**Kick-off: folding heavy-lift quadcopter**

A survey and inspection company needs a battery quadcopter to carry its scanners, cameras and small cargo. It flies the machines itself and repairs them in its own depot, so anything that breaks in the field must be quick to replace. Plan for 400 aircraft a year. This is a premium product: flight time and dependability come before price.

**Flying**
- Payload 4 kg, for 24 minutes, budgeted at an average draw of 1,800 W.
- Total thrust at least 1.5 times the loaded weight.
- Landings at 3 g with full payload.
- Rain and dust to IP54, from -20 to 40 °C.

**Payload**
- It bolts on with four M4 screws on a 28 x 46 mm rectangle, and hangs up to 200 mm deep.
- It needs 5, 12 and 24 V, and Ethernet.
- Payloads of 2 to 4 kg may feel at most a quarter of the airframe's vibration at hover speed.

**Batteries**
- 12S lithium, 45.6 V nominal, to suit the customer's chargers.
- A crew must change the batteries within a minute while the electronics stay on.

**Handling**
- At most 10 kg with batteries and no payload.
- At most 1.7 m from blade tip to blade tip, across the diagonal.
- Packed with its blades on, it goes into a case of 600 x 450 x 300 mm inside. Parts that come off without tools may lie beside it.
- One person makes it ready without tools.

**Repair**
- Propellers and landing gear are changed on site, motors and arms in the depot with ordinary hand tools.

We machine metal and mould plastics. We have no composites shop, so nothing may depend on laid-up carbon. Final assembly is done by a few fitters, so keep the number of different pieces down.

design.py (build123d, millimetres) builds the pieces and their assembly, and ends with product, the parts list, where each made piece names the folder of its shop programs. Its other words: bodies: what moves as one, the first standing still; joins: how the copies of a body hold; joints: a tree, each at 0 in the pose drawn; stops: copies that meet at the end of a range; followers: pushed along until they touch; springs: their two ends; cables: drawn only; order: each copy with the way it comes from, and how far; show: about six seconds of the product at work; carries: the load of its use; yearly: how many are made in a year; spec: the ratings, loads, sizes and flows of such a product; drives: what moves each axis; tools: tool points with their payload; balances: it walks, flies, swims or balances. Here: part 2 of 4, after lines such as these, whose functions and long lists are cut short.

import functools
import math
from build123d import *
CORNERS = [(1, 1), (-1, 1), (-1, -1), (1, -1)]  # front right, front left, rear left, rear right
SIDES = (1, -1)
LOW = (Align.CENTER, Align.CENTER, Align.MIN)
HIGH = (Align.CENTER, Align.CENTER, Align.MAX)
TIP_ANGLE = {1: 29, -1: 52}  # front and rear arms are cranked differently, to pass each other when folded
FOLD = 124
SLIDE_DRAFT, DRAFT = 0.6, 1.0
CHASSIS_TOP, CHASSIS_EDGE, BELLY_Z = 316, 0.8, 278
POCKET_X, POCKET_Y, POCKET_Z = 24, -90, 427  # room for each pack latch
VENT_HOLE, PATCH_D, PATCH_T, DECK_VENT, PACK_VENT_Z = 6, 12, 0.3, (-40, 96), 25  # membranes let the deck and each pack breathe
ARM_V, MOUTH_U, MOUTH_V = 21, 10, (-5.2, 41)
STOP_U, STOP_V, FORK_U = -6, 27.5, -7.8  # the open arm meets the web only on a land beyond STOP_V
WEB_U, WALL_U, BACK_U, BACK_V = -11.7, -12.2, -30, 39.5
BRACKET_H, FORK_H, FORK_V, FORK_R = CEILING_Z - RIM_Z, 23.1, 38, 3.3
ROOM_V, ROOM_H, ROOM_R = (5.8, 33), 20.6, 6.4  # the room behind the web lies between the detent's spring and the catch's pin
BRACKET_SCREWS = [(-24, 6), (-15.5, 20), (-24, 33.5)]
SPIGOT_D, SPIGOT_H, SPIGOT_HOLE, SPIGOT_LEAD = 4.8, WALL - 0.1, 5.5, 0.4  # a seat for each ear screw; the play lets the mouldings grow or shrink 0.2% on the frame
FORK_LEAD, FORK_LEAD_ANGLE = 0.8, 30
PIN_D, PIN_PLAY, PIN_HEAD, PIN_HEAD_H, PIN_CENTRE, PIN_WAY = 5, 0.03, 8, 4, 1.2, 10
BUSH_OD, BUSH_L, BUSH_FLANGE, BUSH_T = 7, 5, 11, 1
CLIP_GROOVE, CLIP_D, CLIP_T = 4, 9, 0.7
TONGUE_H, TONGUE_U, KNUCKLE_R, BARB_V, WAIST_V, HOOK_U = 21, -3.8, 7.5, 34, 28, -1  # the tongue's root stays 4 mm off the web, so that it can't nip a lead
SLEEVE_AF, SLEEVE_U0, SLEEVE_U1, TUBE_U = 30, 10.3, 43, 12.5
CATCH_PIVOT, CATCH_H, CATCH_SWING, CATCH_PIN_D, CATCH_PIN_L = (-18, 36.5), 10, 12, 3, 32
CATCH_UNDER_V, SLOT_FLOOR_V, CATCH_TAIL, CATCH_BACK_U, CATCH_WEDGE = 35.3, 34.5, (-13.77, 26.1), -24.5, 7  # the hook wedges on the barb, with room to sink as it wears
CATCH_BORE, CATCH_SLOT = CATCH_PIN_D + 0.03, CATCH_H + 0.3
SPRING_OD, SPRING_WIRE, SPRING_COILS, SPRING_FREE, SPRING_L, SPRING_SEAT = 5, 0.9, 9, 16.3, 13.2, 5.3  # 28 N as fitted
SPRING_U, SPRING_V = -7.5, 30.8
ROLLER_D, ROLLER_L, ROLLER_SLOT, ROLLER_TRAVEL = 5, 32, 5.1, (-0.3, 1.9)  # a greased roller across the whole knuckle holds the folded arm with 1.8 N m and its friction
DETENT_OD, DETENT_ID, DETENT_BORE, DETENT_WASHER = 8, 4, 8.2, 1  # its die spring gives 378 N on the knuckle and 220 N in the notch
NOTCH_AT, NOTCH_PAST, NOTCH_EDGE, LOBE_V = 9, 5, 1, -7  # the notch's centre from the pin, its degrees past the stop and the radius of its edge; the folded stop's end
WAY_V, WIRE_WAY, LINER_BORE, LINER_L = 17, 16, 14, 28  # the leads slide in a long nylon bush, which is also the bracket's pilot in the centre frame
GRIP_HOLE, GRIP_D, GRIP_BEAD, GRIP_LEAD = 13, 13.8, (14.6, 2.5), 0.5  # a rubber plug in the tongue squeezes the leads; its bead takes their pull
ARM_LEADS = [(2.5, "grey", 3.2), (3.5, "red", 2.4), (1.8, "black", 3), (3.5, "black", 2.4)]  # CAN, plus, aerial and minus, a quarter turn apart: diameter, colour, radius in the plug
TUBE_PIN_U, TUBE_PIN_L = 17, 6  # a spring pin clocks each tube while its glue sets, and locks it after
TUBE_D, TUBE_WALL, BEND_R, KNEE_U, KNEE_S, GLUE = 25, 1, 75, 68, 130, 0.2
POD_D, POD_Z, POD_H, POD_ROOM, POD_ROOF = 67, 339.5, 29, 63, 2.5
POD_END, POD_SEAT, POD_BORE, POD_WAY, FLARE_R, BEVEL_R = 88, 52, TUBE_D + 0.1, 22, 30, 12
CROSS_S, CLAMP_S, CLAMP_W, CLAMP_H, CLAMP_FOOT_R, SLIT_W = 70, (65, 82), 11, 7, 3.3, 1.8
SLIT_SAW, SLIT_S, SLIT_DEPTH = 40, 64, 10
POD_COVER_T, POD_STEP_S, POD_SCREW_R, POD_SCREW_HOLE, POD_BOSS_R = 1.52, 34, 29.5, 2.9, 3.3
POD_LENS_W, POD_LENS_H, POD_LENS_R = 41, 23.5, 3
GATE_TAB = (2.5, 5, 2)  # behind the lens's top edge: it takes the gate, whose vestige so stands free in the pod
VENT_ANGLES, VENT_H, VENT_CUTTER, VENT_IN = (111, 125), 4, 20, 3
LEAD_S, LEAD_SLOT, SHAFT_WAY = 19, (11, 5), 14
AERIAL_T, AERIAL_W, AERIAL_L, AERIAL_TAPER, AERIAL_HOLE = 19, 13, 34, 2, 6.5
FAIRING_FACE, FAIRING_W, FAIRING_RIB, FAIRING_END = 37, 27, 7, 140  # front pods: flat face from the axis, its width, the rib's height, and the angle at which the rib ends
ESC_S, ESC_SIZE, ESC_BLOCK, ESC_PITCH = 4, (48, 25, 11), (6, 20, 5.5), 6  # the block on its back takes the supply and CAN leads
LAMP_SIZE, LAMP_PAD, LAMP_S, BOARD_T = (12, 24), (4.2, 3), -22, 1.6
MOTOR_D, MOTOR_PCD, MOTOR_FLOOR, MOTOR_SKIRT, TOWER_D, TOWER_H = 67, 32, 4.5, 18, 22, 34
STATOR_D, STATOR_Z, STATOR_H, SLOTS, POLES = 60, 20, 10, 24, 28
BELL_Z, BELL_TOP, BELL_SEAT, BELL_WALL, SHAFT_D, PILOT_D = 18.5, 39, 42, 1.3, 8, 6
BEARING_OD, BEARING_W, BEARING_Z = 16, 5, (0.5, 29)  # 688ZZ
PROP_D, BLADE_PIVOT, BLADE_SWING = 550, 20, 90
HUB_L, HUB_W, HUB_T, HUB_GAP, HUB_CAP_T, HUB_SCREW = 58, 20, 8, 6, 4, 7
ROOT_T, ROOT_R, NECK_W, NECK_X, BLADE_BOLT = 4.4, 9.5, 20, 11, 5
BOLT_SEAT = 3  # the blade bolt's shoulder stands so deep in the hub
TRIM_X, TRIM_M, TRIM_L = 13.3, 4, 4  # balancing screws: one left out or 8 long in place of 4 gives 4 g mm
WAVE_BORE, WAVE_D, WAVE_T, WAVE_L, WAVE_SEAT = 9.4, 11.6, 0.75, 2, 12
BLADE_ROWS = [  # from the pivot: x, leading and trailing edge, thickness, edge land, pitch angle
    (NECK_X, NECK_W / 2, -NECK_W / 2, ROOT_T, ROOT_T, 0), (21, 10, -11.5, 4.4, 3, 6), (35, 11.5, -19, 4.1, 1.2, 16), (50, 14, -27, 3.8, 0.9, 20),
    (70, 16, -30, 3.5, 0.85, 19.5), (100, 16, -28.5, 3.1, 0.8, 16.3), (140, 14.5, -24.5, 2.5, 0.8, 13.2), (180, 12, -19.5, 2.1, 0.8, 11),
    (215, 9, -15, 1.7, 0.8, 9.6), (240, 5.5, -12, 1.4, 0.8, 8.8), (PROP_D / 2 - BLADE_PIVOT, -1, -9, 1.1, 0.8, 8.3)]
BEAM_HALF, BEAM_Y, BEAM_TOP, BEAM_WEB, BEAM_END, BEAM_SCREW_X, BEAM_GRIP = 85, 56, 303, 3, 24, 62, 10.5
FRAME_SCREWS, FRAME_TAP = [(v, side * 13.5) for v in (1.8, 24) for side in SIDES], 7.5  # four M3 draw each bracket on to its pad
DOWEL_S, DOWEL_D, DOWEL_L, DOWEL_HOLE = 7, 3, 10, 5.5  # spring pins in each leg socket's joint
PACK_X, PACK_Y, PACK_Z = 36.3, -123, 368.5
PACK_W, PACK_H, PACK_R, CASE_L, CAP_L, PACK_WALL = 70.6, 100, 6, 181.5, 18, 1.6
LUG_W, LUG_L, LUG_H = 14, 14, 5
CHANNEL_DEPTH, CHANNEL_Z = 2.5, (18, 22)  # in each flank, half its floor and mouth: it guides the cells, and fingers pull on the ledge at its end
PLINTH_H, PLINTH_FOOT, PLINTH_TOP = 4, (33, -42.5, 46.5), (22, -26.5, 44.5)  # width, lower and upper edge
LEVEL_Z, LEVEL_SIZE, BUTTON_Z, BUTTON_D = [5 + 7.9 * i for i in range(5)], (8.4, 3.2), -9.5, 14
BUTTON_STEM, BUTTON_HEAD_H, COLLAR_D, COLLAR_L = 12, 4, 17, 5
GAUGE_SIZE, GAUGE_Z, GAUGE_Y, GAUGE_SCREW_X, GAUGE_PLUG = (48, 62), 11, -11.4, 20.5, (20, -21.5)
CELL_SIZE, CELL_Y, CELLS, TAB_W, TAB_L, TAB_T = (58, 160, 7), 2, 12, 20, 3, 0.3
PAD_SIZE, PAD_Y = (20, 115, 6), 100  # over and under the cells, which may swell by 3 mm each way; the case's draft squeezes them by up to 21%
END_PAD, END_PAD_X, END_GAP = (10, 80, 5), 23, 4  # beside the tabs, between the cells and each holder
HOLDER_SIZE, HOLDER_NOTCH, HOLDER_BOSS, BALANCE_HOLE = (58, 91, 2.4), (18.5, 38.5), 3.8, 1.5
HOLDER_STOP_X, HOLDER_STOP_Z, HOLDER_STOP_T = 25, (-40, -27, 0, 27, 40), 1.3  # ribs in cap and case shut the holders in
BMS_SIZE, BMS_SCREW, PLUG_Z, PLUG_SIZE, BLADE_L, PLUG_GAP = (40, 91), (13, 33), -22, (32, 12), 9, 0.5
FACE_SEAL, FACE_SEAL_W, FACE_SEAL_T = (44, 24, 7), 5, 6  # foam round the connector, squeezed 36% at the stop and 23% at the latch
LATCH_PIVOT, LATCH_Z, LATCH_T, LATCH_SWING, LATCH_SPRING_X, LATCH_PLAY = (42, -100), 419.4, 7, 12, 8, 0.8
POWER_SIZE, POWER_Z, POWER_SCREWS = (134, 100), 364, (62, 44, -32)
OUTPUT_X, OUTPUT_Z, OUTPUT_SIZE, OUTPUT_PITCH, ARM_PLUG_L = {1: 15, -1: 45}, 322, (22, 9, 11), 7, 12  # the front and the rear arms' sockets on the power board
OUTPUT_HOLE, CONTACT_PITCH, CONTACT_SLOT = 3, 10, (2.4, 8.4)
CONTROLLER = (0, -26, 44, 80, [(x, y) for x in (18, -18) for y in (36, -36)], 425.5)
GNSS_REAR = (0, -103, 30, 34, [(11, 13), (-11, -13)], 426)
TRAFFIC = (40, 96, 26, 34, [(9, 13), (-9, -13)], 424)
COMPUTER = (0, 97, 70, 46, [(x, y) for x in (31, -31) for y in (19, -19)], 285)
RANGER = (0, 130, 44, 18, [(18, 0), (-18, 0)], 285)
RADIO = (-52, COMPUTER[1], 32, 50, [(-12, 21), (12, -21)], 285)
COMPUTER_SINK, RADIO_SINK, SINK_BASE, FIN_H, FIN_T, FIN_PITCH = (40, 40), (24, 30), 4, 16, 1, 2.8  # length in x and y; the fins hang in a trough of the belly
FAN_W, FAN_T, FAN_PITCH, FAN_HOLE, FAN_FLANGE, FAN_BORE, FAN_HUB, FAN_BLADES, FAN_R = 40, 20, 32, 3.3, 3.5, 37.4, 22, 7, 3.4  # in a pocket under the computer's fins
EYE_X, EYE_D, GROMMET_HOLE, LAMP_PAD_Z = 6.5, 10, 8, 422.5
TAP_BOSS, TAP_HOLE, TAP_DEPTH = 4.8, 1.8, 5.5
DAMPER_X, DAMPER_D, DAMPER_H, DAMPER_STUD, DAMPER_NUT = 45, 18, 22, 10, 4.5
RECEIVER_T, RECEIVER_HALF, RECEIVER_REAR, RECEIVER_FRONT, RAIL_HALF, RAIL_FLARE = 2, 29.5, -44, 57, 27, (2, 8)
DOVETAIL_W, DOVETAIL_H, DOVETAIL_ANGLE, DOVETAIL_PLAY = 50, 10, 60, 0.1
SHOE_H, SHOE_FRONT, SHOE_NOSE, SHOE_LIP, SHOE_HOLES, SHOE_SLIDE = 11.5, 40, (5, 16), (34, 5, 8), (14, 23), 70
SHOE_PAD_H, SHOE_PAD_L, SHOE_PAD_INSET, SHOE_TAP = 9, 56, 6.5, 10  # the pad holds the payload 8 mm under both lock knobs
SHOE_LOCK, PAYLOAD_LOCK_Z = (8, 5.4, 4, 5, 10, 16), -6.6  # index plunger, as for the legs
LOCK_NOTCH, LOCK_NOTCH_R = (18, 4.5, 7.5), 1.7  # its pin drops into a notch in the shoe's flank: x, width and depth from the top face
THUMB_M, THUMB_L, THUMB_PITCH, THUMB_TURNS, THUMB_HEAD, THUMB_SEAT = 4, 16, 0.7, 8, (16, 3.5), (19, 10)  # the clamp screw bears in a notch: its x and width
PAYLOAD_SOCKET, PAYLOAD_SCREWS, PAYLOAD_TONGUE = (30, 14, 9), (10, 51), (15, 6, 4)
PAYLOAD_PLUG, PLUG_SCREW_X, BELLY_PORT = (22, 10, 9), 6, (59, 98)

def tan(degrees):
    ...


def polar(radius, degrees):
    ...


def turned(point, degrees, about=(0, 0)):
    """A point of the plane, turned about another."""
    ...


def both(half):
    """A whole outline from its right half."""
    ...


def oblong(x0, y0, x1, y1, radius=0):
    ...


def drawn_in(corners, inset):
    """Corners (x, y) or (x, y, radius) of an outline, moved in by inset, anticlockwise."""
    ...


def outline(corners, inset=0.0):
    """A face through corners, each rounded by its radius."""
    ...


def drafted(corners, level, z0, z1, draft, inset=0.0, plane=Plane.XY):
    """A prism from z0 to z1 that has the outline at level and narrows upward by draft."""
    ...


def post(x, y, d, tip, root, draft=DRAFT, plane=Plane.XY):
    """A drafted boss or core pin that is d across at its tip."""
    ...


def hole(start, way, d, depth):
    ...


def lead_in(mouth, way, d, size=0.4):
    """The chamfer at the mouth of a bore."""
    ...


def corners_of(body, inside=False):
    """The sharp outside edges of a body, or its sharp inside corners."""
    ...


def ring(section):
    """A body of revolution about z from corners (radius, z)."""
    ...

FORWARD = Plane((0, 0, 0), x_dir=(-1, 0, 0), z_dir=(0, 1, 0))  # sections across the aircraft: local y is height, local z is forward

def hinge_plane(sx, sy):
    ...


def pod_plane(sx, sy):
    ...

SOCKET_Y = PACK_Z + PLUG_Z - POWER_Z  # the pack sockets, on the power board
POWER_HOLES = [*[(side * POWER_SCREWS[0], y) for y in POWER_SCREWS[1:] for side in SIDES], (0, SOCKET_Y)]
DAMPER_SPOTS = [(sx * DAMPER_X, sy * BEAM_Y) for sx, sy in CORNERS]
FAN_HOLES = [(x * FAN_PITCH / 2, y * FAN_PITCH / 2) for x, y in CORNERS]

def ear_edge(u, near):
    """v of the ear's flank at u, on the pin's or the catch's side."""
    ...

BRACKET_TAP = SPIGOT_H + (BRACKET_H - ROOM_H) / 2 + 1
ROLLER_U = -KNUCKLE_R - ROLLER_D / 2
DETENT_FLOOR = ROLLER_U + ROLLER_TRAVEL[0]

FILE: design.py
def make_hinge_bracket():
    """Fork, stop, and housing of catch and detent. It is the same either way up, so one piece serves all four ears."""
    plan = [(MOUTH_U, MOUTH_V[0], 8), (MOUTH_U, MOUTH_V[1], 3), (WEB_U, ear_edge(WEB_U, False)), (WEB_U, BACK_V, FORK_R), (BACK_U, BACK_V, 4),
            (BACK_U, MOUTH_V[0]), (WEB_U, MOUTH_V[0]), (WEB_U, ear_edge(WEB_U, True))]  # behind the web
    with BuildPart() as bracket:
        extrude(outline(plan), BRACKET_H / 2, both=True)
        fork, deeper = ([(-20, -FORK_H / 2), (v, -FORK_H / 2, FORK_R), (v, FORK_H / 2, FORK_R), (-20, FORK_H / 2)] for v in (FORK_V, STOP_V))
        for section, floor in ((fork, STOP_U), (deeper, FORK_U)):
            extrude(Plane.YZ.offset(floor) * outline(section), 30, mode=Mode.SUBTRACT)
        add(drafted(fork, MOUTH_U, MOUTH_U - FORK_LEAD / tan(FORK_LEAD_ANGLE), MOUTH_U + 1, -FORK_LEAD_ANGLE, -FORK_LEAD, Plane.YZ), mode=Mode.SUBTRACT)
        room = oblong(ROOM_V[0], -ROOM_H / 2, ROOM_V[1], ROOM_H / 2, ROOM_R)
        for section in (room, oblong(ARM_V, -CATCH_SLOT / 2, 60, CATCH_SLOT / 2)):
            extrude(Plane.YZ.offset(WEB_U) * outline(section), -30, mode=Mode.SUBTRACT)
        extrude(Plane.YZ * outline(oblong(SLOT_FLOOR_V, -CATCH_SLOT / 2, 60, CATCH_SLOT / 2)), 30, both=True, mode=Mode.SUBTRACT)
        add([hole((WEB_U, WAY_V, 0), (1, 0, 0), WIRE_WAY, 10), hole((SPRING_U, SPRING_V, 0), (-1, 0, 0), SPRING_SEAT, 10), hole((DETENT_FLOOR, 0, 0), (-1, 0, 0), DETENT_BORE, 30)], mode=Mode.SUBTRACT)
        with BuildSketch():
            with Locations((ROLLER_U + sum(ROLLER_TRAVEL) / 2, 0)):
                SlotCenterToCenter(ROLLER_TRAVEL[1] - ROLLER_TRAVEL[0], ROLLER_SLOT)
        extrude(amount=BRACKET_H, both=True, mode=Mode.SUBTRACT)
        add([lead_in((BACK_U, 0, 0), (1, 0, 0), DETENT_BORE, 0.3), *[hole((BACK_U, v, z), (1, 0, 0), 3, FRAME_TAP) for v, z in FRAME_SCREWS]], mode=Mode.SUBTRACT)
        add([hole((u, v, -BRACKET_H), (0, 0, 1), d, 2 * BRACKET_H) for (u, v), d in (((0, 0), PIN_D), (CATCH_PIVOT, CATCH_BORE))], mode=Mode.SUBTRACT)
        spigots = [((u, v, side * (BRACKET_H / 2 + SPIGOT_H)), (0, 0, -side)) for u, v in BRACKET_SCREWS for side in SIDES]
        add([hole(*spigot, SPIGOT_D, SPIGOT_H) for spigot in spigots])
        chamfer([edge for level in (0, -1) for edge in bracket.edges().group_by(Axis.Z)[level]], SPIGOT_LEAD)
        add([hole(*spigot, 3, BRACKET_TAP) for spigot in spigots], mode=Mode.SUBTRACT)
        add([lead_in((0, 0, side * BRACKET_H / 2), (0, 0, -side), PIN_D, 0.3) for side in SIDES], mode=Mode.SUBTRACT)
    return bracket.part


def barb_u(v):
    """The barb's face leans a few degrees off the hook's path: the sprung hook draws the tongue onto its stop, and a pull can't lift it."""
    middle = BARB_V - 1.5
    path = math.degrees(math.atan2(CATCH_PIVOT[1] - middle, HOOK_U - CATCH_PIVOT[0]))
    return HOOK_U + (v - middle) * tan(path - CATCH_WEDGE)


def make_arm_sleeve():
    """The barb's foot stops the open arm, and the lobe on the knuckle the folded one. The roller rests on the edge of the notch, and presses the lobe on to its stop."""
    lobe, notch = [turned((FORK_U, v), FOLD) for v in (0, LOBE_V)], 180 + FOLD + NOTCH_PAST
    tongue = [(0, 0), *lobe, (SLEEVE_U0, ARM_V - SLEEVE_AF / 2), (SLEEVE_U0, ARM_V), (TUBE_U, ARM_V), (SLEEVE_U0, WAIST_V + FORK_R + 0.2), (SLEEVE_U0, WAIST_V, FORK_R),
              (barb_u(WAIST_V), WAIST_V, FORK_R), (barb_u(BARB_V), BARB_V, 0.4), (STOP_U, BARB_V, 1.5), (STOP_U, STOP_V + 1), (TONGUE_U, STOP_V - 1.5, FORK_R), (TONGUE_U, 0)]
    with BuildPart() as sleeve:
        with BuildSketch() as plan:
            add(outline(tongue))
            Circle(KNUCKLE_R)
            with Locations(polar(NOTCH_AT, notch)):
                Circle(FORK_R, mode=Mode.SUBTRACT)
            for near, radius in ((polar(KNUCKLE_R, notch - 20), NOTCH_EDGE), ((TONGUE_U, KNUCKLE_R), FORK_R)):
                fillet(plan.vertices().sort_by_distance((*near, 0))[0], radius)
        extrude(amount=TONGUE_H / 2, both=True)
        with BuildSketch(Plane.YZ.offset(SLEEVE_U0)):
            with Locations((ARM_V, 0)):
                RegularPolygon(SLEEVE_AF / 2, 8, major_radius=False, rotation=22.5)
        extrude(amount=SLEEVE_U1 - SLEEVE_U0)
        mouth, bore = (SLEEVE_U1, ARM_V, 0), TUBE_D + GLUE
        add([hole(mouth, (-1, 0, 0), bore, SLEEVE_U1 - TUBE_U), lead_in(mouth, (-1, 0, 0), bore, 0.5)], mode=Mode.SUBTRACT)
        root = (TONGUE_U, WAY_V, 0)
        add([hole(root, (1, 0, 0), GRIP_HOLE, TUBE_U - TONGUE_U), lead_in(root, (1, 0, 0), GRIP_HOLE, GRIP_LEAD)], mode=Mode.SUBTRACT)
        Cylinder(BUSH_OD / 2, TONGUE_H, mode=Mode.SUBTRACT)
        add(hole((TUBE_PIN_U, ARM_V, 0), (0, -1, 0), DOWEL_D, SLEEVE_AF / 2), mode=Mode.SUBTRACT)
        add([lead_in((0, 0, side * TONGUE_H / 2), (0, 0, -side), BUSH_OD, 0.3) for side in SIDES], mode=Mode.SUBTRACT)
    return sleeve.part


GRIP_L = TUBE_U - TONGUE_U
GRIP_SPOTS = [polar(radius, 90 * n) for n, (_, _, radius) in enumerate(ARM_LEADS)]


def make_lead_grip():
    """From the tongue's root. It is threaded on the leads and pushed in until its bead springs out behind the floor of the tube's seat"""
    bead, nose = GRIP_BEAD
    with BuildPart() as grip:
        add(ring([(0, 0), (GRIP_D / 2, 0, 0.5), (GRIP_D / 2, GRIP_L), (bead / 2, GRIP_L), (bead / 2, GRIP_L + 0.5), (GRIP_HOLE / 2 - GRIP_LEAD, GRIP_L + nose, 0.5), (0, GRIP_L + nose)]))
        add([hole((x, y, 0), (0, 0, 1), d, GRIP_L + nose) for (x, y), (d, _, _) in zip(GRIP_SPOTS, ARM_LEADS)], mode=Mode.SUBTRACT)
    return grip.part


NOTCH_REST = math.sqrt(SPRING_SEAT ** 2 - SPRING_OD ** 2) / 2  # a spring's end lies this far past the centre of its round notch


def make_arm_catch():
    """The opening arm lifts it by its ramp; a finger under its nose frees the arm."""
    (u, v), (tail_u, tail_v), tip = CATCH_PIVOT, CATCH_TAIL, BARB_V - 2.6
    notch_u, low, high = SPRING_U - SPRING_L + NOTCH_REST, SPRING_V - SPRING_SEAT / 2, SPRING_V + SPRING_SEAT / 2
    plan = [(CATCH_BACK_U, tail_v, 2), (tail_u, tail_v), (tail_u, tail_v + 0.9), (notch_u, low), (notch_u, high), (tail_u, high), (tail_u, CATCH_UNDER_V, 1.25), (barb_u(CATCH_UNDER_V), CATCH_UNDER_V, 1.25),
            (barb_u(tip), tip, 0.4), (HOOK_U + 1.5, tip), (7, 37.3, 2), (6, 42, 2), (9, 44, 1), (8.5, 48, 1.5), (-5.5, 46, 2), (-8, 40, 2), (u - 3, v + 3.5, 3), (CATCH_BACK_U, high, 4)]
    with BuildPart() as catch:
        with BuildSketch():
            add(outline(plan))
            with Locations(CATCH_PIVOT):
                Circle(CATCH_BORE / 2, mode=Mode.SUBTRACT)
            with Locations((notch_u, SPRING_V)):
                Circle(SPRING_SEAT / 2, mode=Mode.SUBTRACT)
        extrude(amount=CATCH_H / 2, both=True)
    return catch.part


PIN_GRIP = BRACKET_H + 0.1
PIN_R = (PIN_D - PIN_PLAY) / 2
PIN_SECTION = [(0, PIN_HEAD_H), (PIN_HEAD / 2 - 1.2, PIN_HEAD_H), (PIN_HEAD / 2, PIN_HEAD_H - 1.2), (PIN_HEAD / 2, 0), (PIN_R, 0), (PIN_R, -PIN_GRIP), (CLIP_GROOVE / 2, -PIN_GRIP), (CLIP_GROOVE / 2, -PIN_GRIP - CLIP_T - 0.05),
               (PIN_R, -PIN_GRIP - CLIP_T - 0.05), (PIN_R, -PIN_GRIP - 2), (PIN_R - 0.5, -PIN_GRIP - 2.5), (PIN_CENTRE * tan(30), -PIN_GRIP - 2.5), (0, PIN_CENTRE - PIN_GRIP - 2.5)]


def make_hinge_pin():
    with BuildPart() as pin:
        revolve(Plane.XZ * outline(PIN_SECTION), Axis.Z)
    return pin.part


def make_catch_spring():
    with BuildPart() as spring:
        Cylinder(SPRING_OD / 2, SPRING_L, align=LOW)
        Cylinder(SPRING_OD / 2 - SPRING_WIRE, SPRING_L, align=LOW, mode=Mode.SUBTRACT)
    return spring.part


# ---------------------------------------------------------------- arm tubes and motor pods

def arm_line(sx, sy):
    """Root, two knees and tip of a tube's centre line, from the hinge."""
    root, pod = hinge_plane(sx, sy), pod_plane(sx, sy)
    points = [root.from_local_coords((u, ARM_V, 0)) for u in (TUBE_U, KNEE_U)] + [pod.from_local_coords((s, 0, 0)) for s in (KNEE_S, POD_SEAT)]
    return [p - root.origin for p in points]


def arm_tube(sx, sy):
    line, root, pod = arm_line(sx, sy), hinge_plane(sx, sy), pod_plane(sx, sy)
    with BuildPart() as tube:
        with BuildLine() as path:
            FilletPolyline(*line, radius=BEND_R)
        with BuildSketch(Plane(line[0], z_dir=line[1] - line[0])):
            Circle(TUBE_D / 2)
            Circle(TUBE_D / 2 - TUBE_WALL, mode=Mode.SUBTRACT)
        sweep(path=path.line)
        add(hole(line[-1] + pod.x_dir * (CROSS_S - POD_SEAT) - pod.y_dir * TUBE_D, pod.y_dir, 3.2, 2 * TUBE_D), mode=Mode.SUBTRACT)
        add(hole(line[0] + root.x_dir * (TUBE_PIN_U - TUBE_U), -root.y_dir, DOWEL_D, TUBE_D), mode=Mode.SUBTRACT)
    return tube.part


def make_front_right_tube():
    return arm_tube(1, 1)


def make_front_left_tube():
    return arm_tube(-1, 1)


def make_rear_left_tube():
    return arm_tube(-1, -1)


def make_rear_right_tube():
    return arm_tube(1, -1)


POD_BEVEL = POD_H / (2 + math.sqrt(2))  # the neck is eight-sided
FLARE_S = math.sqrt((POD_D / 2 + FLARE_R) ** 2 - (POD_H / 2 + FLARE_R) ** 2)
POD_FLOOR = -POD_H / 2 + POD_COVER_T
POD_CEILING = POD_H / 2 - POD_ROOF
CLAMP_Z, SLIT_Z = -POD_H / 2 - CLAMP_H / 2, -POD_H / 2 - CLAMP_H + SLIT_DEPTH - SLIT_SAW / 2
MOTOR_HOLES = [polar(MOTOR_PCD / 2, 45 + 90 * k) for k in range(4)]
VENT_R = POD_D / 2 - VENT_IN + VENT_CUTTER / 2


def pod_plan():
    with BuildSketch() as plan:
        Circle(POD_D / 2)
        Rectangle(POD_END, POD_H, align=(Align.MIN, Align.CENTER))
        fillet([v for v in plan.vertices() if 0 < v.X < POD_D / 2], FLARE_R)
    return plan.face()


def vent_plan(side):
    """A slot with round ends in the pod's wall."""
    with BuildSketch() as plan:
        SlotArc(Edge.make_circle(VENT_R, Plane.XY, *sorted(side * angle for angle in VENT_ANGLES)), VENT_CUTTER)
    return plan.face()


def clamp_ears():
    """Seen from the side: a round ear for each screw, blended into the neck."""
    r, neck, foot = CLAMP_H / 2, -POD_H / 2, CLAMP_FOOT_R
    ears = [corner for s in CLAMP_S for corner in ((s - r, neck, foot), (s - r, neck - CLAMP_H, r - 0.1), (s + r, neck - CLAMP_H, r - 0.1), (s + r, neck, foot))]
    return outline([(POD_SEAT, neck + 1), (POD_SEAT, neck), *ears, (POD_END + foot, neck), (POD_END + foot, neck + 1)])


def lens_window(play=0.0):
    """Seen from outside, from the pod's floor."""
    return Plane.YZ * outline(both([(POD_LENS_W / 2, -play), (POD_LENS_W / 2, POD_LENS_H, POD_LENS_R)]), play)


def make_motor_pod():
    half = POD_H / 2
    with BuildPart() as bevel:  # one edge of the neck; it runs out in the flare
        section = [(half + BEVEL_R, half - POD_BEVEL), (half, half - POD_BEVEL), (half - POD_BEVEL, half), (half + BEVEL_R, half)]
        extrude(Plane.YZ.offset(FLARE_S) * outline(section), POD_END)
        with Locations((FLARE_S, half + BEVEL_R, half - POD_BEVEL)):
            Cone(BEVEL_R, BEVEL_R + POD_BEVEL, POD_BEVEL, align=LOW)
    with BuildPart() as pod:
        extrude(pod_plan(), half, both=True)
        upper = bevel.part + bevel.part.mirror(Plane.XZ)
        add([upper, upper.mirror(Plane.XY)], mode=Mode.SUBTRACT)
        extrude(Plane.XZ * clamp_ears(), CLAMP_W / 2, both=True)
        split(bisect_by=Plane.YZ.offset(POD_END), keep=Keep.BOTTOM)
        extrude(Plane.XY.offset(POD_FLOOR) * outline(oblong(-POD_D, -POD_D, POD_STEP_S, POD_D)), -POD_COVER_T, mode=Mode.SUBTRACT)
        with BuildSketch(Plane.XY.offset(POD_FLOOR)) as room:
            Circle(POD_ROOM / 2)
            with Locations((0, POD_SCREW_R), (0, -POD_SCREW_R)):
                Circle(POD_BOSS_R, mode=Mode.SUBTRACT)
            fillet([v for v in room.vertices() if 1 < abs(v.X) < 6], 3.3)
        extrude(amount=POD_CEILING - POD_FLOOR, mode=Mode.SUBTRACT)
        extrude(Pos(0, 0, POD_FLOOR) * lens_window(), -POD_D, mode=Mode.SUBTRACT)
        for side in SIDES:
            extrude(vent_plan(side), VENT_H / 2, both=True, mode=Mode.SUBTRACT)
        with BuildSketch(Plane.XY.offset(POD_CEILING)):
            Circle(SHAFT_WAY / 2)
            with Locations(*MOTOR_HOLES):
                Circle(1.7)
            with Locations((LEAD_S, 0)):
                SlotOverall(*LEAD_SLOT, rotation=90)
        extrude(amount=POD_ROOF, mode=Mode.SUBTRACT)
        mouth = (POD_END, 0, 0)
        add([hole(mouth, (-1, 0, 0), POD_BORE, POD_END - POD_SEAT), lead_in(mouth, (-1, 0, 0), POD_BORE, 0.5), hole(mouth, (-1, 0, 0), POD_WAY, POD_END - 25)], mode=Mode.SUBTRACT)
        with BuildSketch(Plane.XZ):
            SlotCenterPoint((POD_END, SLIT_Z), (SLIT_S, SLIT_Z), SLIT_SAW)
        extrude(amount=SLIT_W / 2, both=True, mode=Mode.SUBTRACT)
        add([hole((s, -POD_H, z), (0, 1, 0), 3.2, 2 * POD_H) for s, z in [(CROSS_S, 0), *[(s, CLAMP_Z) for s in CLAMP_S]]], mode=Mode.SUBTRACT)
        add([hole((0, side * POD_SCREW_R, POD_FLOOR), (0, 0, 1), 2.5, 6) for side in SIDES], mode=Mode.SUBTRACT)
    return pod.part


def make_pod_cover():
    """Heat sink of the speed controller. The two large holes drain the pod; at the front, one of them takes an aerial"""
    with BuildPart() as cover:
        with BuildSketch():
            Circle(POD_D / 2)
            with Locations((0, POD_SCREW_R), (0, -POD_SCREW_R)):
                Circle(POD_SCREW_HOLE / 2, mode=Mode.SUBTRACT)
            with Locations((0, AERIAL_T), (0, -AERIAL_T)):
                Circle(AERIAL_HOLE / 2, mode=Mode.SUBTRACT)
        extrude(amount=POD_COVER_T)
    return cover.part


def make_pod_fairing():
    """On the aft side of a front pod, over the aerial; turned over it serves the other pod. Its rib leaves the vent open."""
    aft, inner, half = 90 - TIP_ANGLE[1], POD_D / 2 + GLUE / 2, FAIRING_RIB / 2
    block = [(20, 4), (FAIRING_FACE - 2, 4), (FAIRING_FACE, 0), (FAIRING_FACE, -FAIRING_W, 1.5), (20, -FAIRING_W)]
    with BuildPart() as fairing:
        rib = [(inner - 1, -half), (FAIRING_FACE + 1.5, -half, 2.5), (FAIRING_FACE + 1.5, half, 2.5), (inner - 1, half)]
        revolve(Plane.XZ.rotated((0, 0, aft)) * outline(rib), Axis.Z, FAIRING_END - aft)
        extrude(vent_plan(1), VENT_H / 4, both=True, mode=Mode.SUBTRACT)
        extrude(outline([(*turned(corner[:2], aft), *corner[2:]) for corner in block]), POD_H / 2, both=True)
        with BuildSketch():
            add(pod_plan())
            offset(amount=GLUE / 2)
        extrude(amount=POD_H, both=True, mode=Mode.SUBTRACT)
    return fairing.part

def make_pod_lens():
    with BuildPart() as lens:
        with BuildSketch():
            Circle(POD_D / 2 + 0.2)
            Circle(POD_ROOM / 2, mode=Mode.SUBTRACT)
        extrude(amount=POD_LENS_H)
        length, width, height = GATE_TAB
        extrude(Plane.XY.offset(POD_LENS_H) * outline(oblong(-POD_ROOM / 2 - 1, -width / 2, length - POD_ROOM / 2, width / 2)), -height)
        extrude(lens_window(GLUE / 2), -POD_D, mode=Mode.INTERSECT)
    return lens.part


def make_lamp_board():
    with BuildPart() as board:
        extrude(outline(oblong(-LAMP_SIZE[0] / 2, -LAMP_SIZE[1] / 2, LAMP_SIZE[0] / 2, LAMP_SIZE[1] / 2, 1)), BOARD_T)
    return board.part


# ---------------------------------------------------------------- motor (bought): 6010 outrunner, 24 slots, 28 poles

def make_motor_base():
    outer = MOTOR_D / 2
    with BuildPart() as base:
        revolve(Plane.XZ * outline([(BEARING_OD / 2, 0), (outer - 1, 0), (outer, 1), (outer, MOTOR_SKIRT - 0.6), (outer - 0.6, MOTOR_SKIRT), (outer - 1.5, MOTOR_SKIRT), (outer - 1.5, MOTOR_FLOOR), (TOWER_D / 2, MOTOR_FLOOR), (TOWER_D / 2, TOWER_H),
                                    (BEARING_OD / 2, TOWER_H), (BEARING_OD / 2, BEARING_Z[1]), (BEARING_OD / 2 - 1, BEARING_Z[1]), (BEARING_OD / 2 - 1, BEARING_Z[0] + BEARING_W), (BEARING_OD / 2, BEARING_Z[0] + BEARING_W)]), Axis.Z)
        with BuildSketch(Plane.XY.offset(MOTOR_FLOOR + 0.5)):  # air inlets
            for start in range(20, 360, 90):
                with PolarLocations(outer, 11, start, 55):
                    Rectangle(5, 1.3)
        extrude(amount=8, mode=Mode.SUBTRACT)
        with BuildSketch(Plane.XY.offset(MOTOR_FLOOR + 3)):
            with PolarLocations(outer, 4):
                Rectangle(6, 10)
        extrude(amount=3, mode=Mode.SUBTRACT)
        with BuildSketch():
            with Locations(*MOTOR_HOLES):
                Circle(1.5)
            with Locations((LEAD_S, 0)):
                SlotOverall(*LEAD_SLOT, rotation=90)
        extrude(amount=MOTOR_FLOOR, mode=Mode.SUBTRACT)
    return base.part


def make_motor_stator():
    with BuildPart() as stator:
        with BuildSketch(Plane.XY.offset(STATOR_Z)):
            Circle(STATOR_D / 2)
            Circle(STATOR_D / 2 - 1.2, mode=Mode.SUBTRACT)
            with PolarLocations(STATOR_D / 2, SLOTS, 180 / SLOTS):
                Rectangle(4, 1.4, mode=Mode.SUBTRACT)
            with PolarLocations(STATOR_D / 2 - 7, SLOTS):
                Rectangle(13, 2)
            Circle(STATOR_D / 2 - 12.5)
            Circle(TOWER_D / 2, mode=Mode.SUBTRACT)
        extrude(amount=STATOR_H)
    return stator.part


def make_motor_windings():
    with BuildPart() as coil:
        with BuildSketch(Plane.YZ.offset(STATOR_D / 2 - 12)):
            with Locations((0, STATOR_Z + STATOR_H / 2)):
                Rectangle(4.6, STATOR_H + 5)
                Rectangle(2.1, STATOR_H, mode=Mode.SUBTRACT)
        extrude(amount=10.5)
    with BuildPart() as windings:
        with PolarLocations(0, SLOTS):
            add(coil.part)
        add(ring([(LEAD_S - 2, STATOR_Z - 4), (LEAD_S + 2, STATOR_Z - 4), (LEAD_S + 2, STATOR_Z - 2), (LEAD_S - 2, STATOR_Z - 2)]))  # the phases' connections
    return windings.part


def make_motor_bearing():
    with BuildPart() as bearing:
        Cylinder(BEARING_OD / 2, BEARING_W, align=LOW)
        Cylinder(SHAFT_D / 2 + 0.02, BEARING_W, align=LOW, mode=Mode.SUBTRACT)
    return bearing.part


def make_motor_bell():
    outer, inner = MOTOR_D / 2, MOTOR_D / 2 - BELL_WALL
    with BuildPart() as bell:
        revolve(Plane.XZ * outline([(inner, BELL_Z), (outer - 0.5, BELL_Z), (outer, BELL_Z + 0.5), (outer, BELL_TOP, 0.8), (12, BELL_SEAT - 1.5), (11, BELL_SEAT), (SHAFT_D / 2, BELL_SEAT),
                                    (SHAFT_D / 2, TOWER_H + 0.2), (5.3, TOWER_H + 0.2), (5.3, TOWER_H + 1), (11, TOWER_H + 1), (13, BELL_TOP - 0.2), (inner, BELL_TOP - 1.5)]), Axis.Z)
        with BuildSketch(Plane.XY.offset(BELL_TOP - 5)):  # air outlets
            with PolarLocations(outer - 2, 6, 30):
                Rectangle(8, 24)
        extrude(amount=3, mode=Mode.SUBTRACT)
        add([hole((side * HUB_SCREW, 0, BELL_SEAT), (0, 0, -1), 3, 6) for side in SIDES], mode=Mode.SUBTRACT)
    return bell.part


def make_motor_magnets():
    with BuildPart() as magnets:
        with BuildSketch(Plane.XY.offset(STATOR_Z - 0.5)):
            Circle(MOTOR_D / 2 - BELL_WALL)
            Circle(STATOR_D / 2 + 0.4, mode=Mode.SUBTRACT)
            with PolarLocations(STATOR_D / 2 + 0.5, POLES):
                Rectangle(2.6, 1.2, mode=Mode.SUBTRACT)
        extrude(amount=STATOR_H + 1)
    return magnets.part


def make_motor_shaft():
    """With its retaining ring under the lower bearing, and the propeller's pilot."""
    r = SHAFT_D / 2
    with BuildPart() as shaft:
        revolve(Plane.XZ * outline([(0, -1.5), (r, -1.5), (r, -0.4), (r + 1.3, -0.4), (r + 1.3, BEARING_Z[0] - 0.05), (r, BEARING_Z[0] - 0.05), (r, BELL_SEAT), (PILOT_D / 2 - 0.02, BELL_SEAT),
                                    (PILOT_D / 2 - 0.02, BELL_SEAT + 3.5), (PILOT_D / 2 - 0.5, BELL_SEAT + 4), (0, BELL_SEAT + 4)]), Axis.Z)
    return shaft.part


# ---------------------------------------------------------------- propellers

HUB_POST = BLADE_PIVOT - NECK_W / 2 - 0.02  # the folded blade's neck lies against it
HUB_SLOT = (2 * HUB_SCREW + 11, 9)
WAVE_DEPTH = BUSH_T + ROOT_T + WAVE_L - HUB_GAP
BOLT_L = BOLT_SEAT + HUB_GAP + HUB_CAP_T


def make_propeller_hub():
    """Each blade bolt's shoulder bears in a close bore here and in the cap, which ties the two bolts: the threads carry no bending."""
    with BuildPart() as hub:
        with BuildSketch():
            SlotOverall(HUB_L, HUB_W)
        extrude(amount=HUB_T)
        with BuildSketch(Plane.XY.offset(HUB_T)):
            Rectangle(2 * HUB_POST, HUB_W)
            Rectangle(HUB_L, HUB_SLOT[1] - 2, mode=Mode.SUBTRACT)  # room for the screw heads
        extrude(amount=HUB_GAP)
        add([hole((0, 0, 0), (0, 0, 1), PILOT_D, HUB_T), lead_in((0, 0, 0), (0, 0, 1), PILOT_D)], mode=Mode.SUBTRACT)
        add([hole((side * x, 0, 0), (0, 0, 1), d, HUB_T) for side in SIDES for x, d in ((HUB_SCREW, 3.2), (TRIM_X, TRIM_M), (BLADE_PIVOT, 4))], mode=Mode.SUBTRACT)
        for seat in [(side * BLADE_PIVOT, 0, HUB_T) for side in SIDES]:
            add([hole(seat, (0, 0, -1), BLADE_BOLT, BOLT_SEAT), lead_in(seat, (0, 0, -1), BLADE_BOLT, 0.3)], mode=Mode.SUBTRACT)
    return hub.part


def make_hub_cap():
    with BuildPart() as cap:
        with BuildSketch():
            SlotOverall(HUB_L, HUB_W)
            SlotOverall(*HUB_SLOT, mode=Mode.SUBTRACT)
        extrude(amount=HUB_CAP_T)
        chamfer(cap.edges().group_by(Axis.Z)[-1], 1)
        add([hole((side * BLADE_PIVOT, 0, 0), (0, 0, 1), d, depth) for side in SIDES for d, depth in ((BLADE_BOLT, HUB_CAP_T), (WAVE_SEAT, WAVE_DEPTH))], mode=Mode.SUBTRACT)
    return cap.part


def chord_ends(row, hand):
    """Leading and trailing edge of a blade's section. hand 1 turns anticlockwise, seen from above."""
    x, lead, trail, _, _, pitch = row
    return [Vector(x, hand * y, y * tan(pitch)) for y in (lead, trail)]


def aerofoil(row, hand):
    (lead, trail), (_, _, _, thick, land, _) = chord_ends(row, hand), row
    stations = (0, 0.04, 0.12, 0.3, 0.5, 0.75, 1)
    heights = (0, 0.45, 0.78, 1, 0.88, 0.52, 0)
    skins = [[lead + (trail - lead) * s + Vector(0, 0, side * (land / 2 + share * (thick - land) * h)) for s, h in zip(stations, heights)] for side, share in ((1, 0.85), (-1, 0.15))]
    upper, lower = (Edge.make_spline(points, parameters=[s ** 0.75 for s in stations]) for points in skins)
    return Wire([upper, Edge.make_line(skins[0][-1], skins[1][-1]), lower, Edge.make_line(skins[1][0], skins[0][0])])


def blade(hand):
    """Two lift 20 N at 3,230 rpm, 30 N at 3,950 and 55 N at 5,400, with 1.3 N m. They are paired within 5 g mm of static moment, and stay a pair."""
    with BuildPart() as part:
        add(Solid.make_loft([aerofoil(row, hand) for row in BLADE_ROWS]))
        with BuildSketch():
            Circle(ROOT_R)
            add(outline([(0, -ROOT_R), (3, -NECK_W / 2), (NECK_X, -NECK_W / 2), (NECK_X, NECK_W / 2), (3, NECK_W / 2), (0, ROOT_R)]))
            Circle(BUSH_OD / 2 + 0.05, mode=Mode.SUBTRACT)  # a flanged bush spreads the pull, 1,000 N at full thrust
        extrude(amount=ROOT_T / 2, both=True)
    return part.part


def make_anticlockwise_blade():
    return blade(1)


def make_clockwise_blade():
    return blade(-1)


# ---------------------------------------------------------------- packs

PACK_SECTION = oblong(-PACK_W / 2, -PACK_H / 2, PACK_W / 2, PACK_H / 2, PACK_R)
BMS_HOLES = [(x * BMS_SCREW[0], z * BMS_SCREW[1]) for x, z in CORNERS]
PANEL_Y = -CAP_L - PLINTH_H
STACK = CELLS * CELL_SIZE[2] / 2  # half its height
HOLDER_Y = (CELL_Y - END_GAP, CELL_Y + CELL_SIZE[1] + END_GAP)  # the faces toward the cells
BMS_Y = HOLDER_Y[1] + HOLDER_SIZE[2] + HOLDER_BOSS + BOARD_T
JUNCTION_Z = [k * CELL_SIZE[2] - STACK for k in range(1, CELLS)]  # the welded tabs lie at the rear and the front in turn


def case_body(depth=0.0):
    """The case's outer shape, or the room that lies depth inside it."""
    floor, mouth = CHANNEL_Z
    with BuildPart() as body:
        add(drafted(PACK_SECTION, 0, -bool(depth), CASE_L - depth, SLIDE_DRAFT, depth, FORWARD))
        fillet(body.edges().group_by(Axis.Y)[-1], 3 - depth)
        for side in SIDES:
            channel = [(side * (PACK_W / 2 - x), way * z, r) for way in SIDES for x, z, r in [(CHANNEL_DEPTH, floor, 6), (-CHANNEL_DEPTH, 2 * mouth - floor, 0)][::way]]
            add(drafted(channel, 0, -2 if depth else PACK_WALL, CASE_L + 1, -SLIDE_DRAFT, -depth, FORWARD), mode=Mode.SUBTRACT)
    return body.part


def holder_stops(level, y0, y1, draft):
    """Ribs from both flanks, on which a cell holder rests."""
    ribs = [oblong(side * HOLDER_STOP_X, z - HOLDER_STOP_T / 2, side * PACK_W / 2, z + HOLDER_STOP_T / 2) for side in SIDES for z in HOLDER_STOP_Z]
    return [drafted(rib, level, y0, y1, draft, plane=FORWARD) for rib in ribs]


def make_pack_case():
    """The lug's point pushes the latch aside; the latch drops in behind it."""
    with BuildPart() as room:
        add(case_body(PACK_WALL))
        fillet([edge for edge in corners_of(room.part) if edge.center().Y > 0], PACK_WALL / 2)
        add(holder_stops(CASE_L, HOLDER_Y[1] + HOLDER_SIZE[2], CASE_L, -SLIDE_DRAFT), mode=Mode.SUBTRACT)
        fillet([edge for edge in corners_of(room.part) if edge.center().Y > HOLDER_Y[1] + HOLDER_SIZE[2] + 1], PACK_WALL / 4)
    with BuildPart() as case:
        add(case_body())
        fillet(corners_of(case.part, inside=True), PACK_WALL / 2)
        lug = [(-LUG_W / 2, 0), (LUG_W / 2, 0), (LUG_W / 2 - 0.1, 2), (1, LUG_L), (-1, LUG_L), (0.1 - LUG_W / 2, 2)]
        extrude(Plane.XY.offset(PACK_H / 2 - 1) * outline(lug), LUG_H + 1)
        split(bisect_by=Plane((0, 0, PACK_H / 2 + LUG_H - 0.05), z_dir=(0, tan(DRAFT), 1)), keep=Keep.BOTTOM)
        add(post(0, PACK_H / 2 + LUG_H / 2 - 0.2, 2.6, 7, -1, plane=FORWARD), mode=Mode.SUBTRACT)  # cores the lug
        add(room.part, mode=Mode.SUBTRACT)
        with BuildSketch(FORWARD.offset(CASE_L - 3)):
            with Locations((0, PLUG_Z)):
                RectangleRounded(PLUG_SIZE[0] + 0.4, PLUG_SIZE[1] + 0.4, 0.6)
            with Locations((0, PACK_VENT_Z)):
                Circle(VENT_HOLE / 2)
        extrude(amount=4, mode=Mode.SUBTRACT)
    return case.part


def make_cell_holder():
    """One at each end of the stack: it covers the tabs and takes the cells' weight in a fall. The front one carries the manager"""
    (width, height, thickness), (x, z) = HOLDER_SIZE, HOLDER_NOTCH
    upper = [(width / 2, height / 2, 3), (x, height / 2, 1), (x, z, 1.5)]
    with BuildPart() as holder:
        extrude(outline(both([*[(x, -z, r) for x, z, r in upper[::-1]], *upper])), thickness)
        add([post(x, z, TAP_BOSS, thickness + HOLDER_BOSS, thickness - 1) for x, z in BMS_HOLES])
        add([post(x, z, TAP_HOLE - 0.1, thickness + HOLDER_BOSS - TAP_DEPTH, thickness + HOLDER_BOSS, SLIDE_DRAFT) for x, z in BMS_HOLES], mode=Mode.SUBTRACT)
        add([hole((0, z, 0), (0, 0, 1), BALANCE_HOLE, thickness) for z in JUNCTION_Z[1::2]], mode=Mode.SUBTRACT)
    return holder.part


def cap_body(depth=0.0):
    """The cap's outer shape with its raised panel, or the room that lies depth inside it."""
    with BuildPart() as body:
        add(drafted(PACK_SECTION, 0, depth - CAP_L, float(bool(depth)), -DRAFT, depth, FORWARD))
        fillet(body.edges().group_by(Axis.Y)[0], 2.5 - depth)
        panels = [FORWARD.offset(y + depth) * outline(oblong(-w / 2, z0, w / 2, z1, r), depth / 2) for (w, z0, z1), y, r in ((PLINTH_FOOT, -CAP_L, 6), (PLINTH_TOP, PANEL_Y, 4))]
        loft(panels, ruled=True)
    return body.part


def make_pack_cap():
    with BuildPart() as room:
        add(cap_body(PACK_WALL))
        add(holder_stops(-CAP_L, -CAP_L, HOLDER_Y[0] - HOLDER_SIZE[2], SLIDE_DRAFT), mode=Mode.SUBTRACT)
    with BuildPart() as cap:
        add(cap_body())
        add(room.part, mode=Mode.SUBTRACT)
        inner_x, inner_z = PACK_W / 2 - PACK_WALL, PACK_H / 2 - PACK_WALL
        for sx, sz in CORNERS:  # ribs whose tips locate the cap in the case
            for x0, z0, x1, z1 in ((inner_x - 2.6, 33, inner_x + 0.6, 34.2), (24, inner_z - 2.6, 25.2, inner_z + 0.6)):
                add(drafted(oblong(sx * x0, sz * z0, sx * x1, sz * z1), -CAP_L, 1.2 - CAP_L, 0, SLIDE_DRAFT, -0.15, FORWARD))
                extrude(FORWARD * outline(oblong(sx * (x0 + 0.04), sz * (z0 + 0.04), sx * min(x1 - 0.04, inner_x - 0.15), sz * min(z1 - 0.04, inner_z - 0.15))), 2.5)
        add([post(side * GAUGE_SCREW_X, GAUGE_Z, TAP_BOSS, GAUGE_Y, 1 - CAP_L, plane=FORWARD) for side in SIDES])
        add([hole((side * GAUGE_SCREW_X, GAUGE_Y, GAUGE_Z), (0, -1, 0), TAP_HOLE, TAP_DEPTH) for side in SIDES], mode=Mode.SUBTRACT)
        with BuildSketch(FORWARD.offset(PANEL_Y)):
            with Locations(*[(0, z) for z in LEVEL_Z]):
                SlotOverall(LEVEL_SIZE[0] + 0.3, LEVEL_SIZE[1] + 0.3)
        extrude(amount=PLINTH_H, mode=Mode.SUBTRACT)
        mouth, bore = (0, PANEL_Y + PACK_WALL + COLLAR_L, BUTTON_Z), BUTTON_D + 0.3
        add(post(0, BUTTON_Z, COLLAR_D, mouth[1], PANEL_Y + 1, plane=FORWARD))
        add([post(0, BUTTON_Z, bore, PANEL_Y, mouth[1], SLIDE_DRAFT, FORWARD), lead_in(mouth, (0, -1, 0), bore, 0.5)], mode=Mode.SUBTRACT)
    return cap.part


LEVEL_PLATE = (-6.5, LEVEL_Z[0] - 4, 6.5, LEVEL_Z[-1] + 4, 2)


def make_level_lens():
    """Five windows on one strip, bonded behind the cap's panel."""
    with BuildPart() as lens:
        extrude(outline(oblong(*LEVEL_PLATE)), -1.4)
        with BuildSketch():
            with Locations(*[(0, z) for z in LEVEL_Z]):
                SlotOverall(*LEVEL_SIZE)
        extrude(amount=PACK_WALL)
    return lens.part


def make_gauge_board():
    with BuildPart() as board:
        with BuildSketch():
            RectangleRounded(*GAUGE_SIZE, 2)
            with Locations((GAUGE_SCREW_X, 0), (-GAUGE_SCREW_X, 0)):
                Circle(1.2, mode=Mode.SUBTRACT)
        extrude(amount=BOARD_T)
    return board.part


def foam_pad(width, length, thickness):
    with BuildPart() as pad:
        Box(width, length, thickness, align=LOW)
    return pad.part


def make_cell_pad():
    return foam_pad(*PAD_SIZE)


def make_end_pad():
    return foam_pad(*END_PAD)


def face_seal_outline(inset=0):
    length, width, radius = FACE_SEAL
    return drawn_in(oblong(-length / 2, -width / 2, length / 2, width / 2, radius), inset)


def make_face_seal():
    """Shuts the bulkhead's window and holds the pack back against its latch"""
    with BuildPart() as seal:
        with BuildSketch():
            add(outline(face_seal_outline()))
            add(outline(face_seal_outline(FACE_SEAL_W)), mode=Mode.SUBTRACT)
        extrude(amount=FACE_SEAL_T)
    return seal.part


LATCH_WALL = POCKET_Y - LATCH_PIVOT[1]  # from the pivot to the wall that stops it both ways
LATCH_HOOK = (PACK_X + LUG_W / 2 - 3.5 - LATCH_PIVOT[0], PACK_Y - LATCH_PLAY - LATCH_PIVOT[1])
LATCH_WINDOW = [(6, -31.5, 1.25), (9.5, -44, 1.25), (12.5, -31.5, 1.25)]


def make_pack_latch():
    """From its pivot; turned over it serves the other side."""
    (hook_x, hook_y), toe = LATCH_HOOK, 15.5
    open_y = (LATCH_WALL - polar(toe, LATCH_SWING)[1]) / polar(1, LATCH_SWING)[0]
    near, far, rest = LATCH_SPRING_X - SPRING_SEAT / 2, LATCH_SPRING_X + SPRING_SEAT / 2, LATCH_WALL - SPRING_L + NOTCH_REST
    plan = [(-7, LATCH_WALL), (-7, 4, 2), (-3, -5.5, 3), (3.5, -7, 2), (3.5, hook_y, 1.7), (hook_x, hook_y), (hook_x, hook_y - 2), (4.5, -35, 3), (9.5, -47, 1.2), (14.5, -35, 3), (9.5, -14, 10), (toe, -2, 4), (toe, open_y),
            (far + 2, open_y), (far, rest + 1.5, 2), (far, rest), (near, rest), (near, open_y), (2, open_y, 2), (-3, LATCH_WALL)]
    with BuildPart() as latch:
        with BuildSketch():
            add(outline(plan))
            Circle(1.5, mode=Mode.SUBTRACT)
            add(outline(LATCH_WINDOW), mode=Mode.SUBTRACT)
            with Locations((LATCH_SPRING_X, rest)):
                Circle(SPRING_SEAT / 2, mode=Mode.SUBTRACT)
        extrude(amount=LATCH_T / 2, both=True)
    return latch.part


def make_power_board():
    with BuildPart() as board:
        with BuildSketch():
            RectangleRounded(*POWER_SIZE, 3)
            with Locations(*POWER_HOLES):
                Circle(1.6, mode=Mode.SUBTRACT)
            with Locations(*[(sx * OUTPUT_X[sy] + pole * OUTPUT_PITCH, OUTPUT_Z - POWER_Z) for sx, sy in CORNERS for pole in SIDES]):
                Circle(OUTPUT_HOLE / 2, mode=Mode.SUBTRACT)
            with Locations(*[(side * PACK_X + pole * CONTACT_PITCH, SOCKET_Y) for side in SIDES for pole in SIDES]):
                SlotOverall(*CONTACT_SLOT[::-1], rotation=90, mode=Mode.SUBTRACT)
        extrude(amount=BOARD_T)
    return board.part


# ---------------------------------------------------------------- payload mount

FLANK = 90 - DOVETAIL_ANGLE
GROOVE_SIDE = [(DOVETAIL_W / 2 + 3 * RAIL_FLARE[0], -RAIL_HALF - 2 * RAIL_FLARE[1]), (DOVETAIL_W / 2, RAIL_FLARE[1] - RAIL_HALF), (DOVETAIL_W / 2, RAIL_HALF + 2 * RAIL_FLARE[1])]  # at the plate


def make_payload_receiver():
    """From its top face. It hangs on four dampers; the shoe slides in from the rear, between flared rails, until its lip meets the plate."""
    ear = [(RECEIVER_HALF, RAIL_HALF + 5, 8), (DAMPER_X + 11, BEAM_Y, 7), (DAMPER_X, BEAM_Y + 11, 7)]
    side = [(RECEIVER_HALF - 7, RECEIVER_REAR, 8), *[(x, -y, r) for x, y, r in ear[::-1]], *ear, (DAMPER_X - 11, RECEIVER_FRONT, 8)]
    bottom = -RECEIVER_T - DOVETAIL_H
    with BuildPart() as receiver:
        extrude(Plane.XY.offset(bottom) * outline(oblong(-RECEIVER_HALF, -RAIL_HALF, RECEIVER_HALF, RAIL_HALF)), DOVETAIL_H)
        add(drafted(both(GROOVE_SIDE), -RECEIVER_T, bottom, -RECEIVER_T, -FLANK), mode=Mode.SUBTRACT)
        extrude(outline(both(GROOVE_SIDE), DOVETAIL_H * tan(FLANK) - 0.4), bottom, mode=Mode.SUBTRACT)  # takes off the rails' knife edges
        with BuildSketch():
            add(outline(both(side)))
            RectangleRounded(34, 46, 8, mode=Mode.SUBTRACT)
            with Locations(*DAMPER_SPOTS):
                Circle(2.25, mode=Mode.SUBTRACT)
            with Locations(*[(way * PAYLOAD_SCREWS[0], PAYLOAD_SCREWS[1]) for way in SIDES]):
                Circle(1.7, mode=Mode.SUBTRACT)
        extrude(amount=-RECEIVER_T)
        add([hole((way * RECEIVER_HALF, 0, PAYLOAD_LOCK_Z), (-way, 0, 0), d, 12) for way, d in zip(SIDES, (SHOE_LOCK[0], THUMB_M))], mode=Mode.SUBTRACT)
    return receiver.part


SHOE_TOP = -RECEIVER_T - 0.2
SHOE_WIDE, SHOE_REAR, SHOE_BOTTOM = DOVETAIL_W / 2 - 1, RECEIVER_REAR - SHOE_LIP[1], SHOE_TOP - SHOE_H
SHOE_FACE = SHOE_BOTTOM - SHOE_PAD_H
SHOE_EDGE_Z = -RECEIVER_T - (DOVETAIL_W / 2 - DOVETAIL_PLAY - SHOE_WIDE) * tan(DOVETAIL_ANGLE)  # the flanks begin here
SHOE_SIDE = [(SHOE_WIDE, SHOE_REAR - SHOE_NOSE[1]), (SHOE_WIDE, SHOE_FRONT - SHOE_NOSE[1]), (SHOE_WIDE - 2 * SHOE_NOSE[0], SHOE_FRONT + SHOE_NOSE[1])]
SHOE_SPOTS = [(sx * SHOE_HOLES[0], sy * SHOE_HOLES[1]) for sx, sy in CORNERS]
PLUG_SEAT_Z, PLUG_MIDDLE_Y = SHOE_TOP - PAYLOAD_PLUG[2], SHOE_FRONT - PAYLOAD_PLUG[1] / 2
PLUG_SPOTS = [(side * PLUG_SCREW_X, PLUG_MIDDLE_Y) for side in SIDES]


def make_payload_shoe():
    """The payload is screwed under its pad: four M4 on 28 x 46. The tapered nose finds the rails and lifts the lock's pin; the lip is end stop and push grip, and bars the wrong way round."""
    (lip_w, _, lip_h), (seat_x, seat_w), (notch_x, notch_w, notch_depth) = SHOE_LIP, THUMB_SEAT, LOCK_NOTCH
    with BuildPart() as shoe:
        extrude(Plane.XY.offset(SHOE_BOTTOM) * outline(both(SHOE_SIDE)), SHOE_H)
        add(drafted(both(SHOE_SIDE), SHOE_EDGE_Z, SHOE_BOTTOM, SHOE_TOP, -FLANK), mode=Mode.INTERSECT)
        extrude(outline(oblong(-RECEIVER_HALF, SHOE_REAR, RECEIVER_HALF, SHOE_FRONT)), SHOE_FACE, mode=Mode.INTERSECT)
        with BuildSketch(Plane.XY.offset(SHOE_FACE)):
            add(outline(both(SHOE_SIDE), SHOE_PAD_INSET))
            Rectangle(DOVETAIL_W, SHOE_PAD_L, mode=Mode.INTERSECT)
        extrude(amount=SHOE_PAD_H)
        extrude(Plane.XY.offset(SHOE_TOP) * outline(oblong(-lip_w / 2, SHOE_REAR, lip_w / 2, RECEIVER_REAR)), lip_h)
        window = both([(9, RECEIVER_REAR + 5, 3.5), (9, -17, 2), (15, -17, 3.5), (15, 17, 3.5), (9, 17, 2), (9, SHOE_FRONT - PAYLOAD_PLUG[1] - 1, 3.5)])
        for plan in (window, oblong(-2 * RECEIVER_HALF, -seat_w / 2, -seat_x, seat_w / 2, 3.3)):
            extrude(outline(plan), SHOE_FACE, mode=Mode.SUBTRACT)
        pocket = oblong(-PAYLOAD_PLUG[0] / 2 - 0.1, SHOE_FRONT - PAYLOAD_PLUG[1] - 3.5, PAYLOAD_PLUG[0] / 2 + 0.1, SHOE_FRONT + 10, 3.3)
        extrude(Plane.XY.offset(PLUG_SEAT_Z) * outline(pocket), SHOE_H, mode=Mode.SUBTRACT)
        holes = ((SHOE_SPOTS, 4, SHOE_TAP), (SHOE_SPOTS, 3.3, -SHOE_FACE), (PLUG_SPOTS, 3.4, -SHOE_FACE))
        add([hole((x, y, SHOE_FACE), (0, 0, 1), d, depth) for spots, d, depth in holes for x, y in spots], mode=Mode.SUBTRACT)
        add([lead_in((x, y, SHOE_BOTTOM), (0, 0, 1), 3.4, 1.66) for x, y in PLUG_SPOTS], mode=Mode.SUBTRACT)  # for countersunk M3
        extrude(Plane.XY.offset(SHOE_TOP) * outline(oblong(notch_x, -notch_w / 2, RECEIVER_HALF, notch_w / 2, LOCK_NOTCH_R)), -notch_depth, mode=Mode.SUBTRACT)
    return shoe.part



def blocks(*boxes, holes=()):
    """A unit made of boxes (x, y, z, length, width, height), with screw holes along z."""
    with BuildPart() as unit:
        for x, y, z, *size in boxes:
            with Locations((x, y, z)):
                Box(*size, align=LOW)
        for x, y in holes:
            add(hole((x, y, -1), (0, 0, 1), 2.4, BOARD_T + 2), mode=Mode.SUBTRACT)
    return unit.part


def module(unit, *boxes):
    return blocks((0, 0, 0, *unit[2:4], BOARD_T), *[(x, y, BOARD_T + z, *size) for x, y, z, *size in boxes], holes=unit[4])


def make_flight_controller():
    return module(CONTROLLER, (0, 0, 0, 38, 38, 21), (0, 33, 0, 29, 10, 8), (0, -33, 0, 29, 10, 8))


def make_satellite_receiver():
    return module(GNSS_REAR, (0, 0, 0, 25, 20, 4), (0, 0, 4, 18, 18, 5), (-4, 13.5, 0, 10, 5, 5), (4, -13.5, 0, 10, 5, 5))


def heat_sink(length, width):
    """Boxes under a module's board: the base, and fins along x."""
    count = int((width - FIN_T) / FIN_PITCH)
    return [(0, 0, -BOARD_T - SINK_BASE, length, width, SINK_BASE), *[(0, (k - count / 2) * FIN_PITCH, -BOARD_T - SINK_BASE - FIN_H, length, FIN_T, FIN_H) for k in range(count + 1)]]


def make_radio():
    return module(RADIO, (0, 0, 0, 28, 35, 9), (-3, -21, 0, 16, 6, 5), (6, 21, 0, 14, 5, 5), *heat_sink(*RADIO_SINK))


def make_traffic_receiver():
    return module(TRAFFIC, (0, 0, 0, 22, 19, 6), (4, -13, 0, 10, 6, 5))


def make_mission_computer():
    return module(COMPUTER, (0, 2, 0, 56, 30, 5), (0, -18, 0, 54, 8, 8), (0, 20, 0, 50, 5, 8), *heat_sink(*COMPUTER_SINK))


def make_fan_frame():
    """From its inlet. Three struts in the outlet carry the motor."""
    with BuildPart() as frame:
        with BuildSketch(Plane.XY, Plane.XY.offset(FAN_T - FAN_FLANGE)):
            RectangleRounded(FAN_W, FAN_W, FAN_R)
            with Locations(*FAN_HOLES):
                Circle(FAN_HOLE / 2, mode=Mode.SUBTRACT)
        extrude(amount=FAN_FLANGE)
        Cylinder(FAN_W / 2 - 0.2, FAN_T, align=LOW)
        Cylinder(FAN_BORE / 2, FAN_T, align=LOW, mode=Mode.SUBTRACT)
        with BuildSketch(Plane.XY.offset(FAN_T)):
            Circle(FAN_HUB / 2)
            with PolarLocations(FAN_W / 4, 3):
                Rectangle(FAN_W / 2 - 1, 3.8)
        extrude(amount=-2.5)
    return frame.part


def make_fan_rotor():
    middle = FAN_T / 2 - 1
    with BuildPart() as rotor:
        with Locations((0, 0, middle)), PolarLocations(FAN_HUB / 2 + 3, FAN_BLADES):
            Box(10, 1, 17, rotation=(-40, 0, 0))
        Cylinder(FAN_BORE / 2 - 0.6, FAN_T, align=LOW, mode=Mode.INTERSECT)
        with Locations((0, 0, middle)):
            Cylinder(FAN_HUB / 2, 2 * middle - 2)
    return rotor.part


def make_rangefinder():
    with BuildPart() as ranger:
        add(module(RANGER, (0, 0, 0, 28, 16, 9)))
        add([hole((side * EYE_X, 0, 0), (0, 0, -1), EYE_D, RANGER[5] - BELLY_Z + 1) for side in SIDES])
    return ranger.part


def make_speed_controller():
    return blocks((0, 0, 0, *ESC_SIZE), (-ESC_BLOCK[0] / 2, 0, ESC_SIZE[2], *ESC_BLOCK))


def make_pack_manager():
    """Board with its switches, and the shrouded female connector that stands in the case's front wall."""
    with BuildPart() as manager:
        add(blocks((0, 0, -BOARD_T, *BMS_SIZE, BOARD_T), (0, 8, 0, 34, 34, 4), (0, PLUG_Z, 0, *PLUG_SIZE, CASE_L - BMS_Y)))
        add([hole((x, y, 1), (0, 0, -1), 2.4, 4) for x, y in BMS_HOLES], mode=Mode.SUBTRACT)
        with Locations(*[(k * CONTACT_PITCH, PLUG_Z, CASE_L - BMS_Y) for k in (-1, 0, 1)]):
            Box(2.3, 8.6, BLADE_L - 0.2, align=HIGH, mode=Mode.SUBTRACT)
    return manager.part
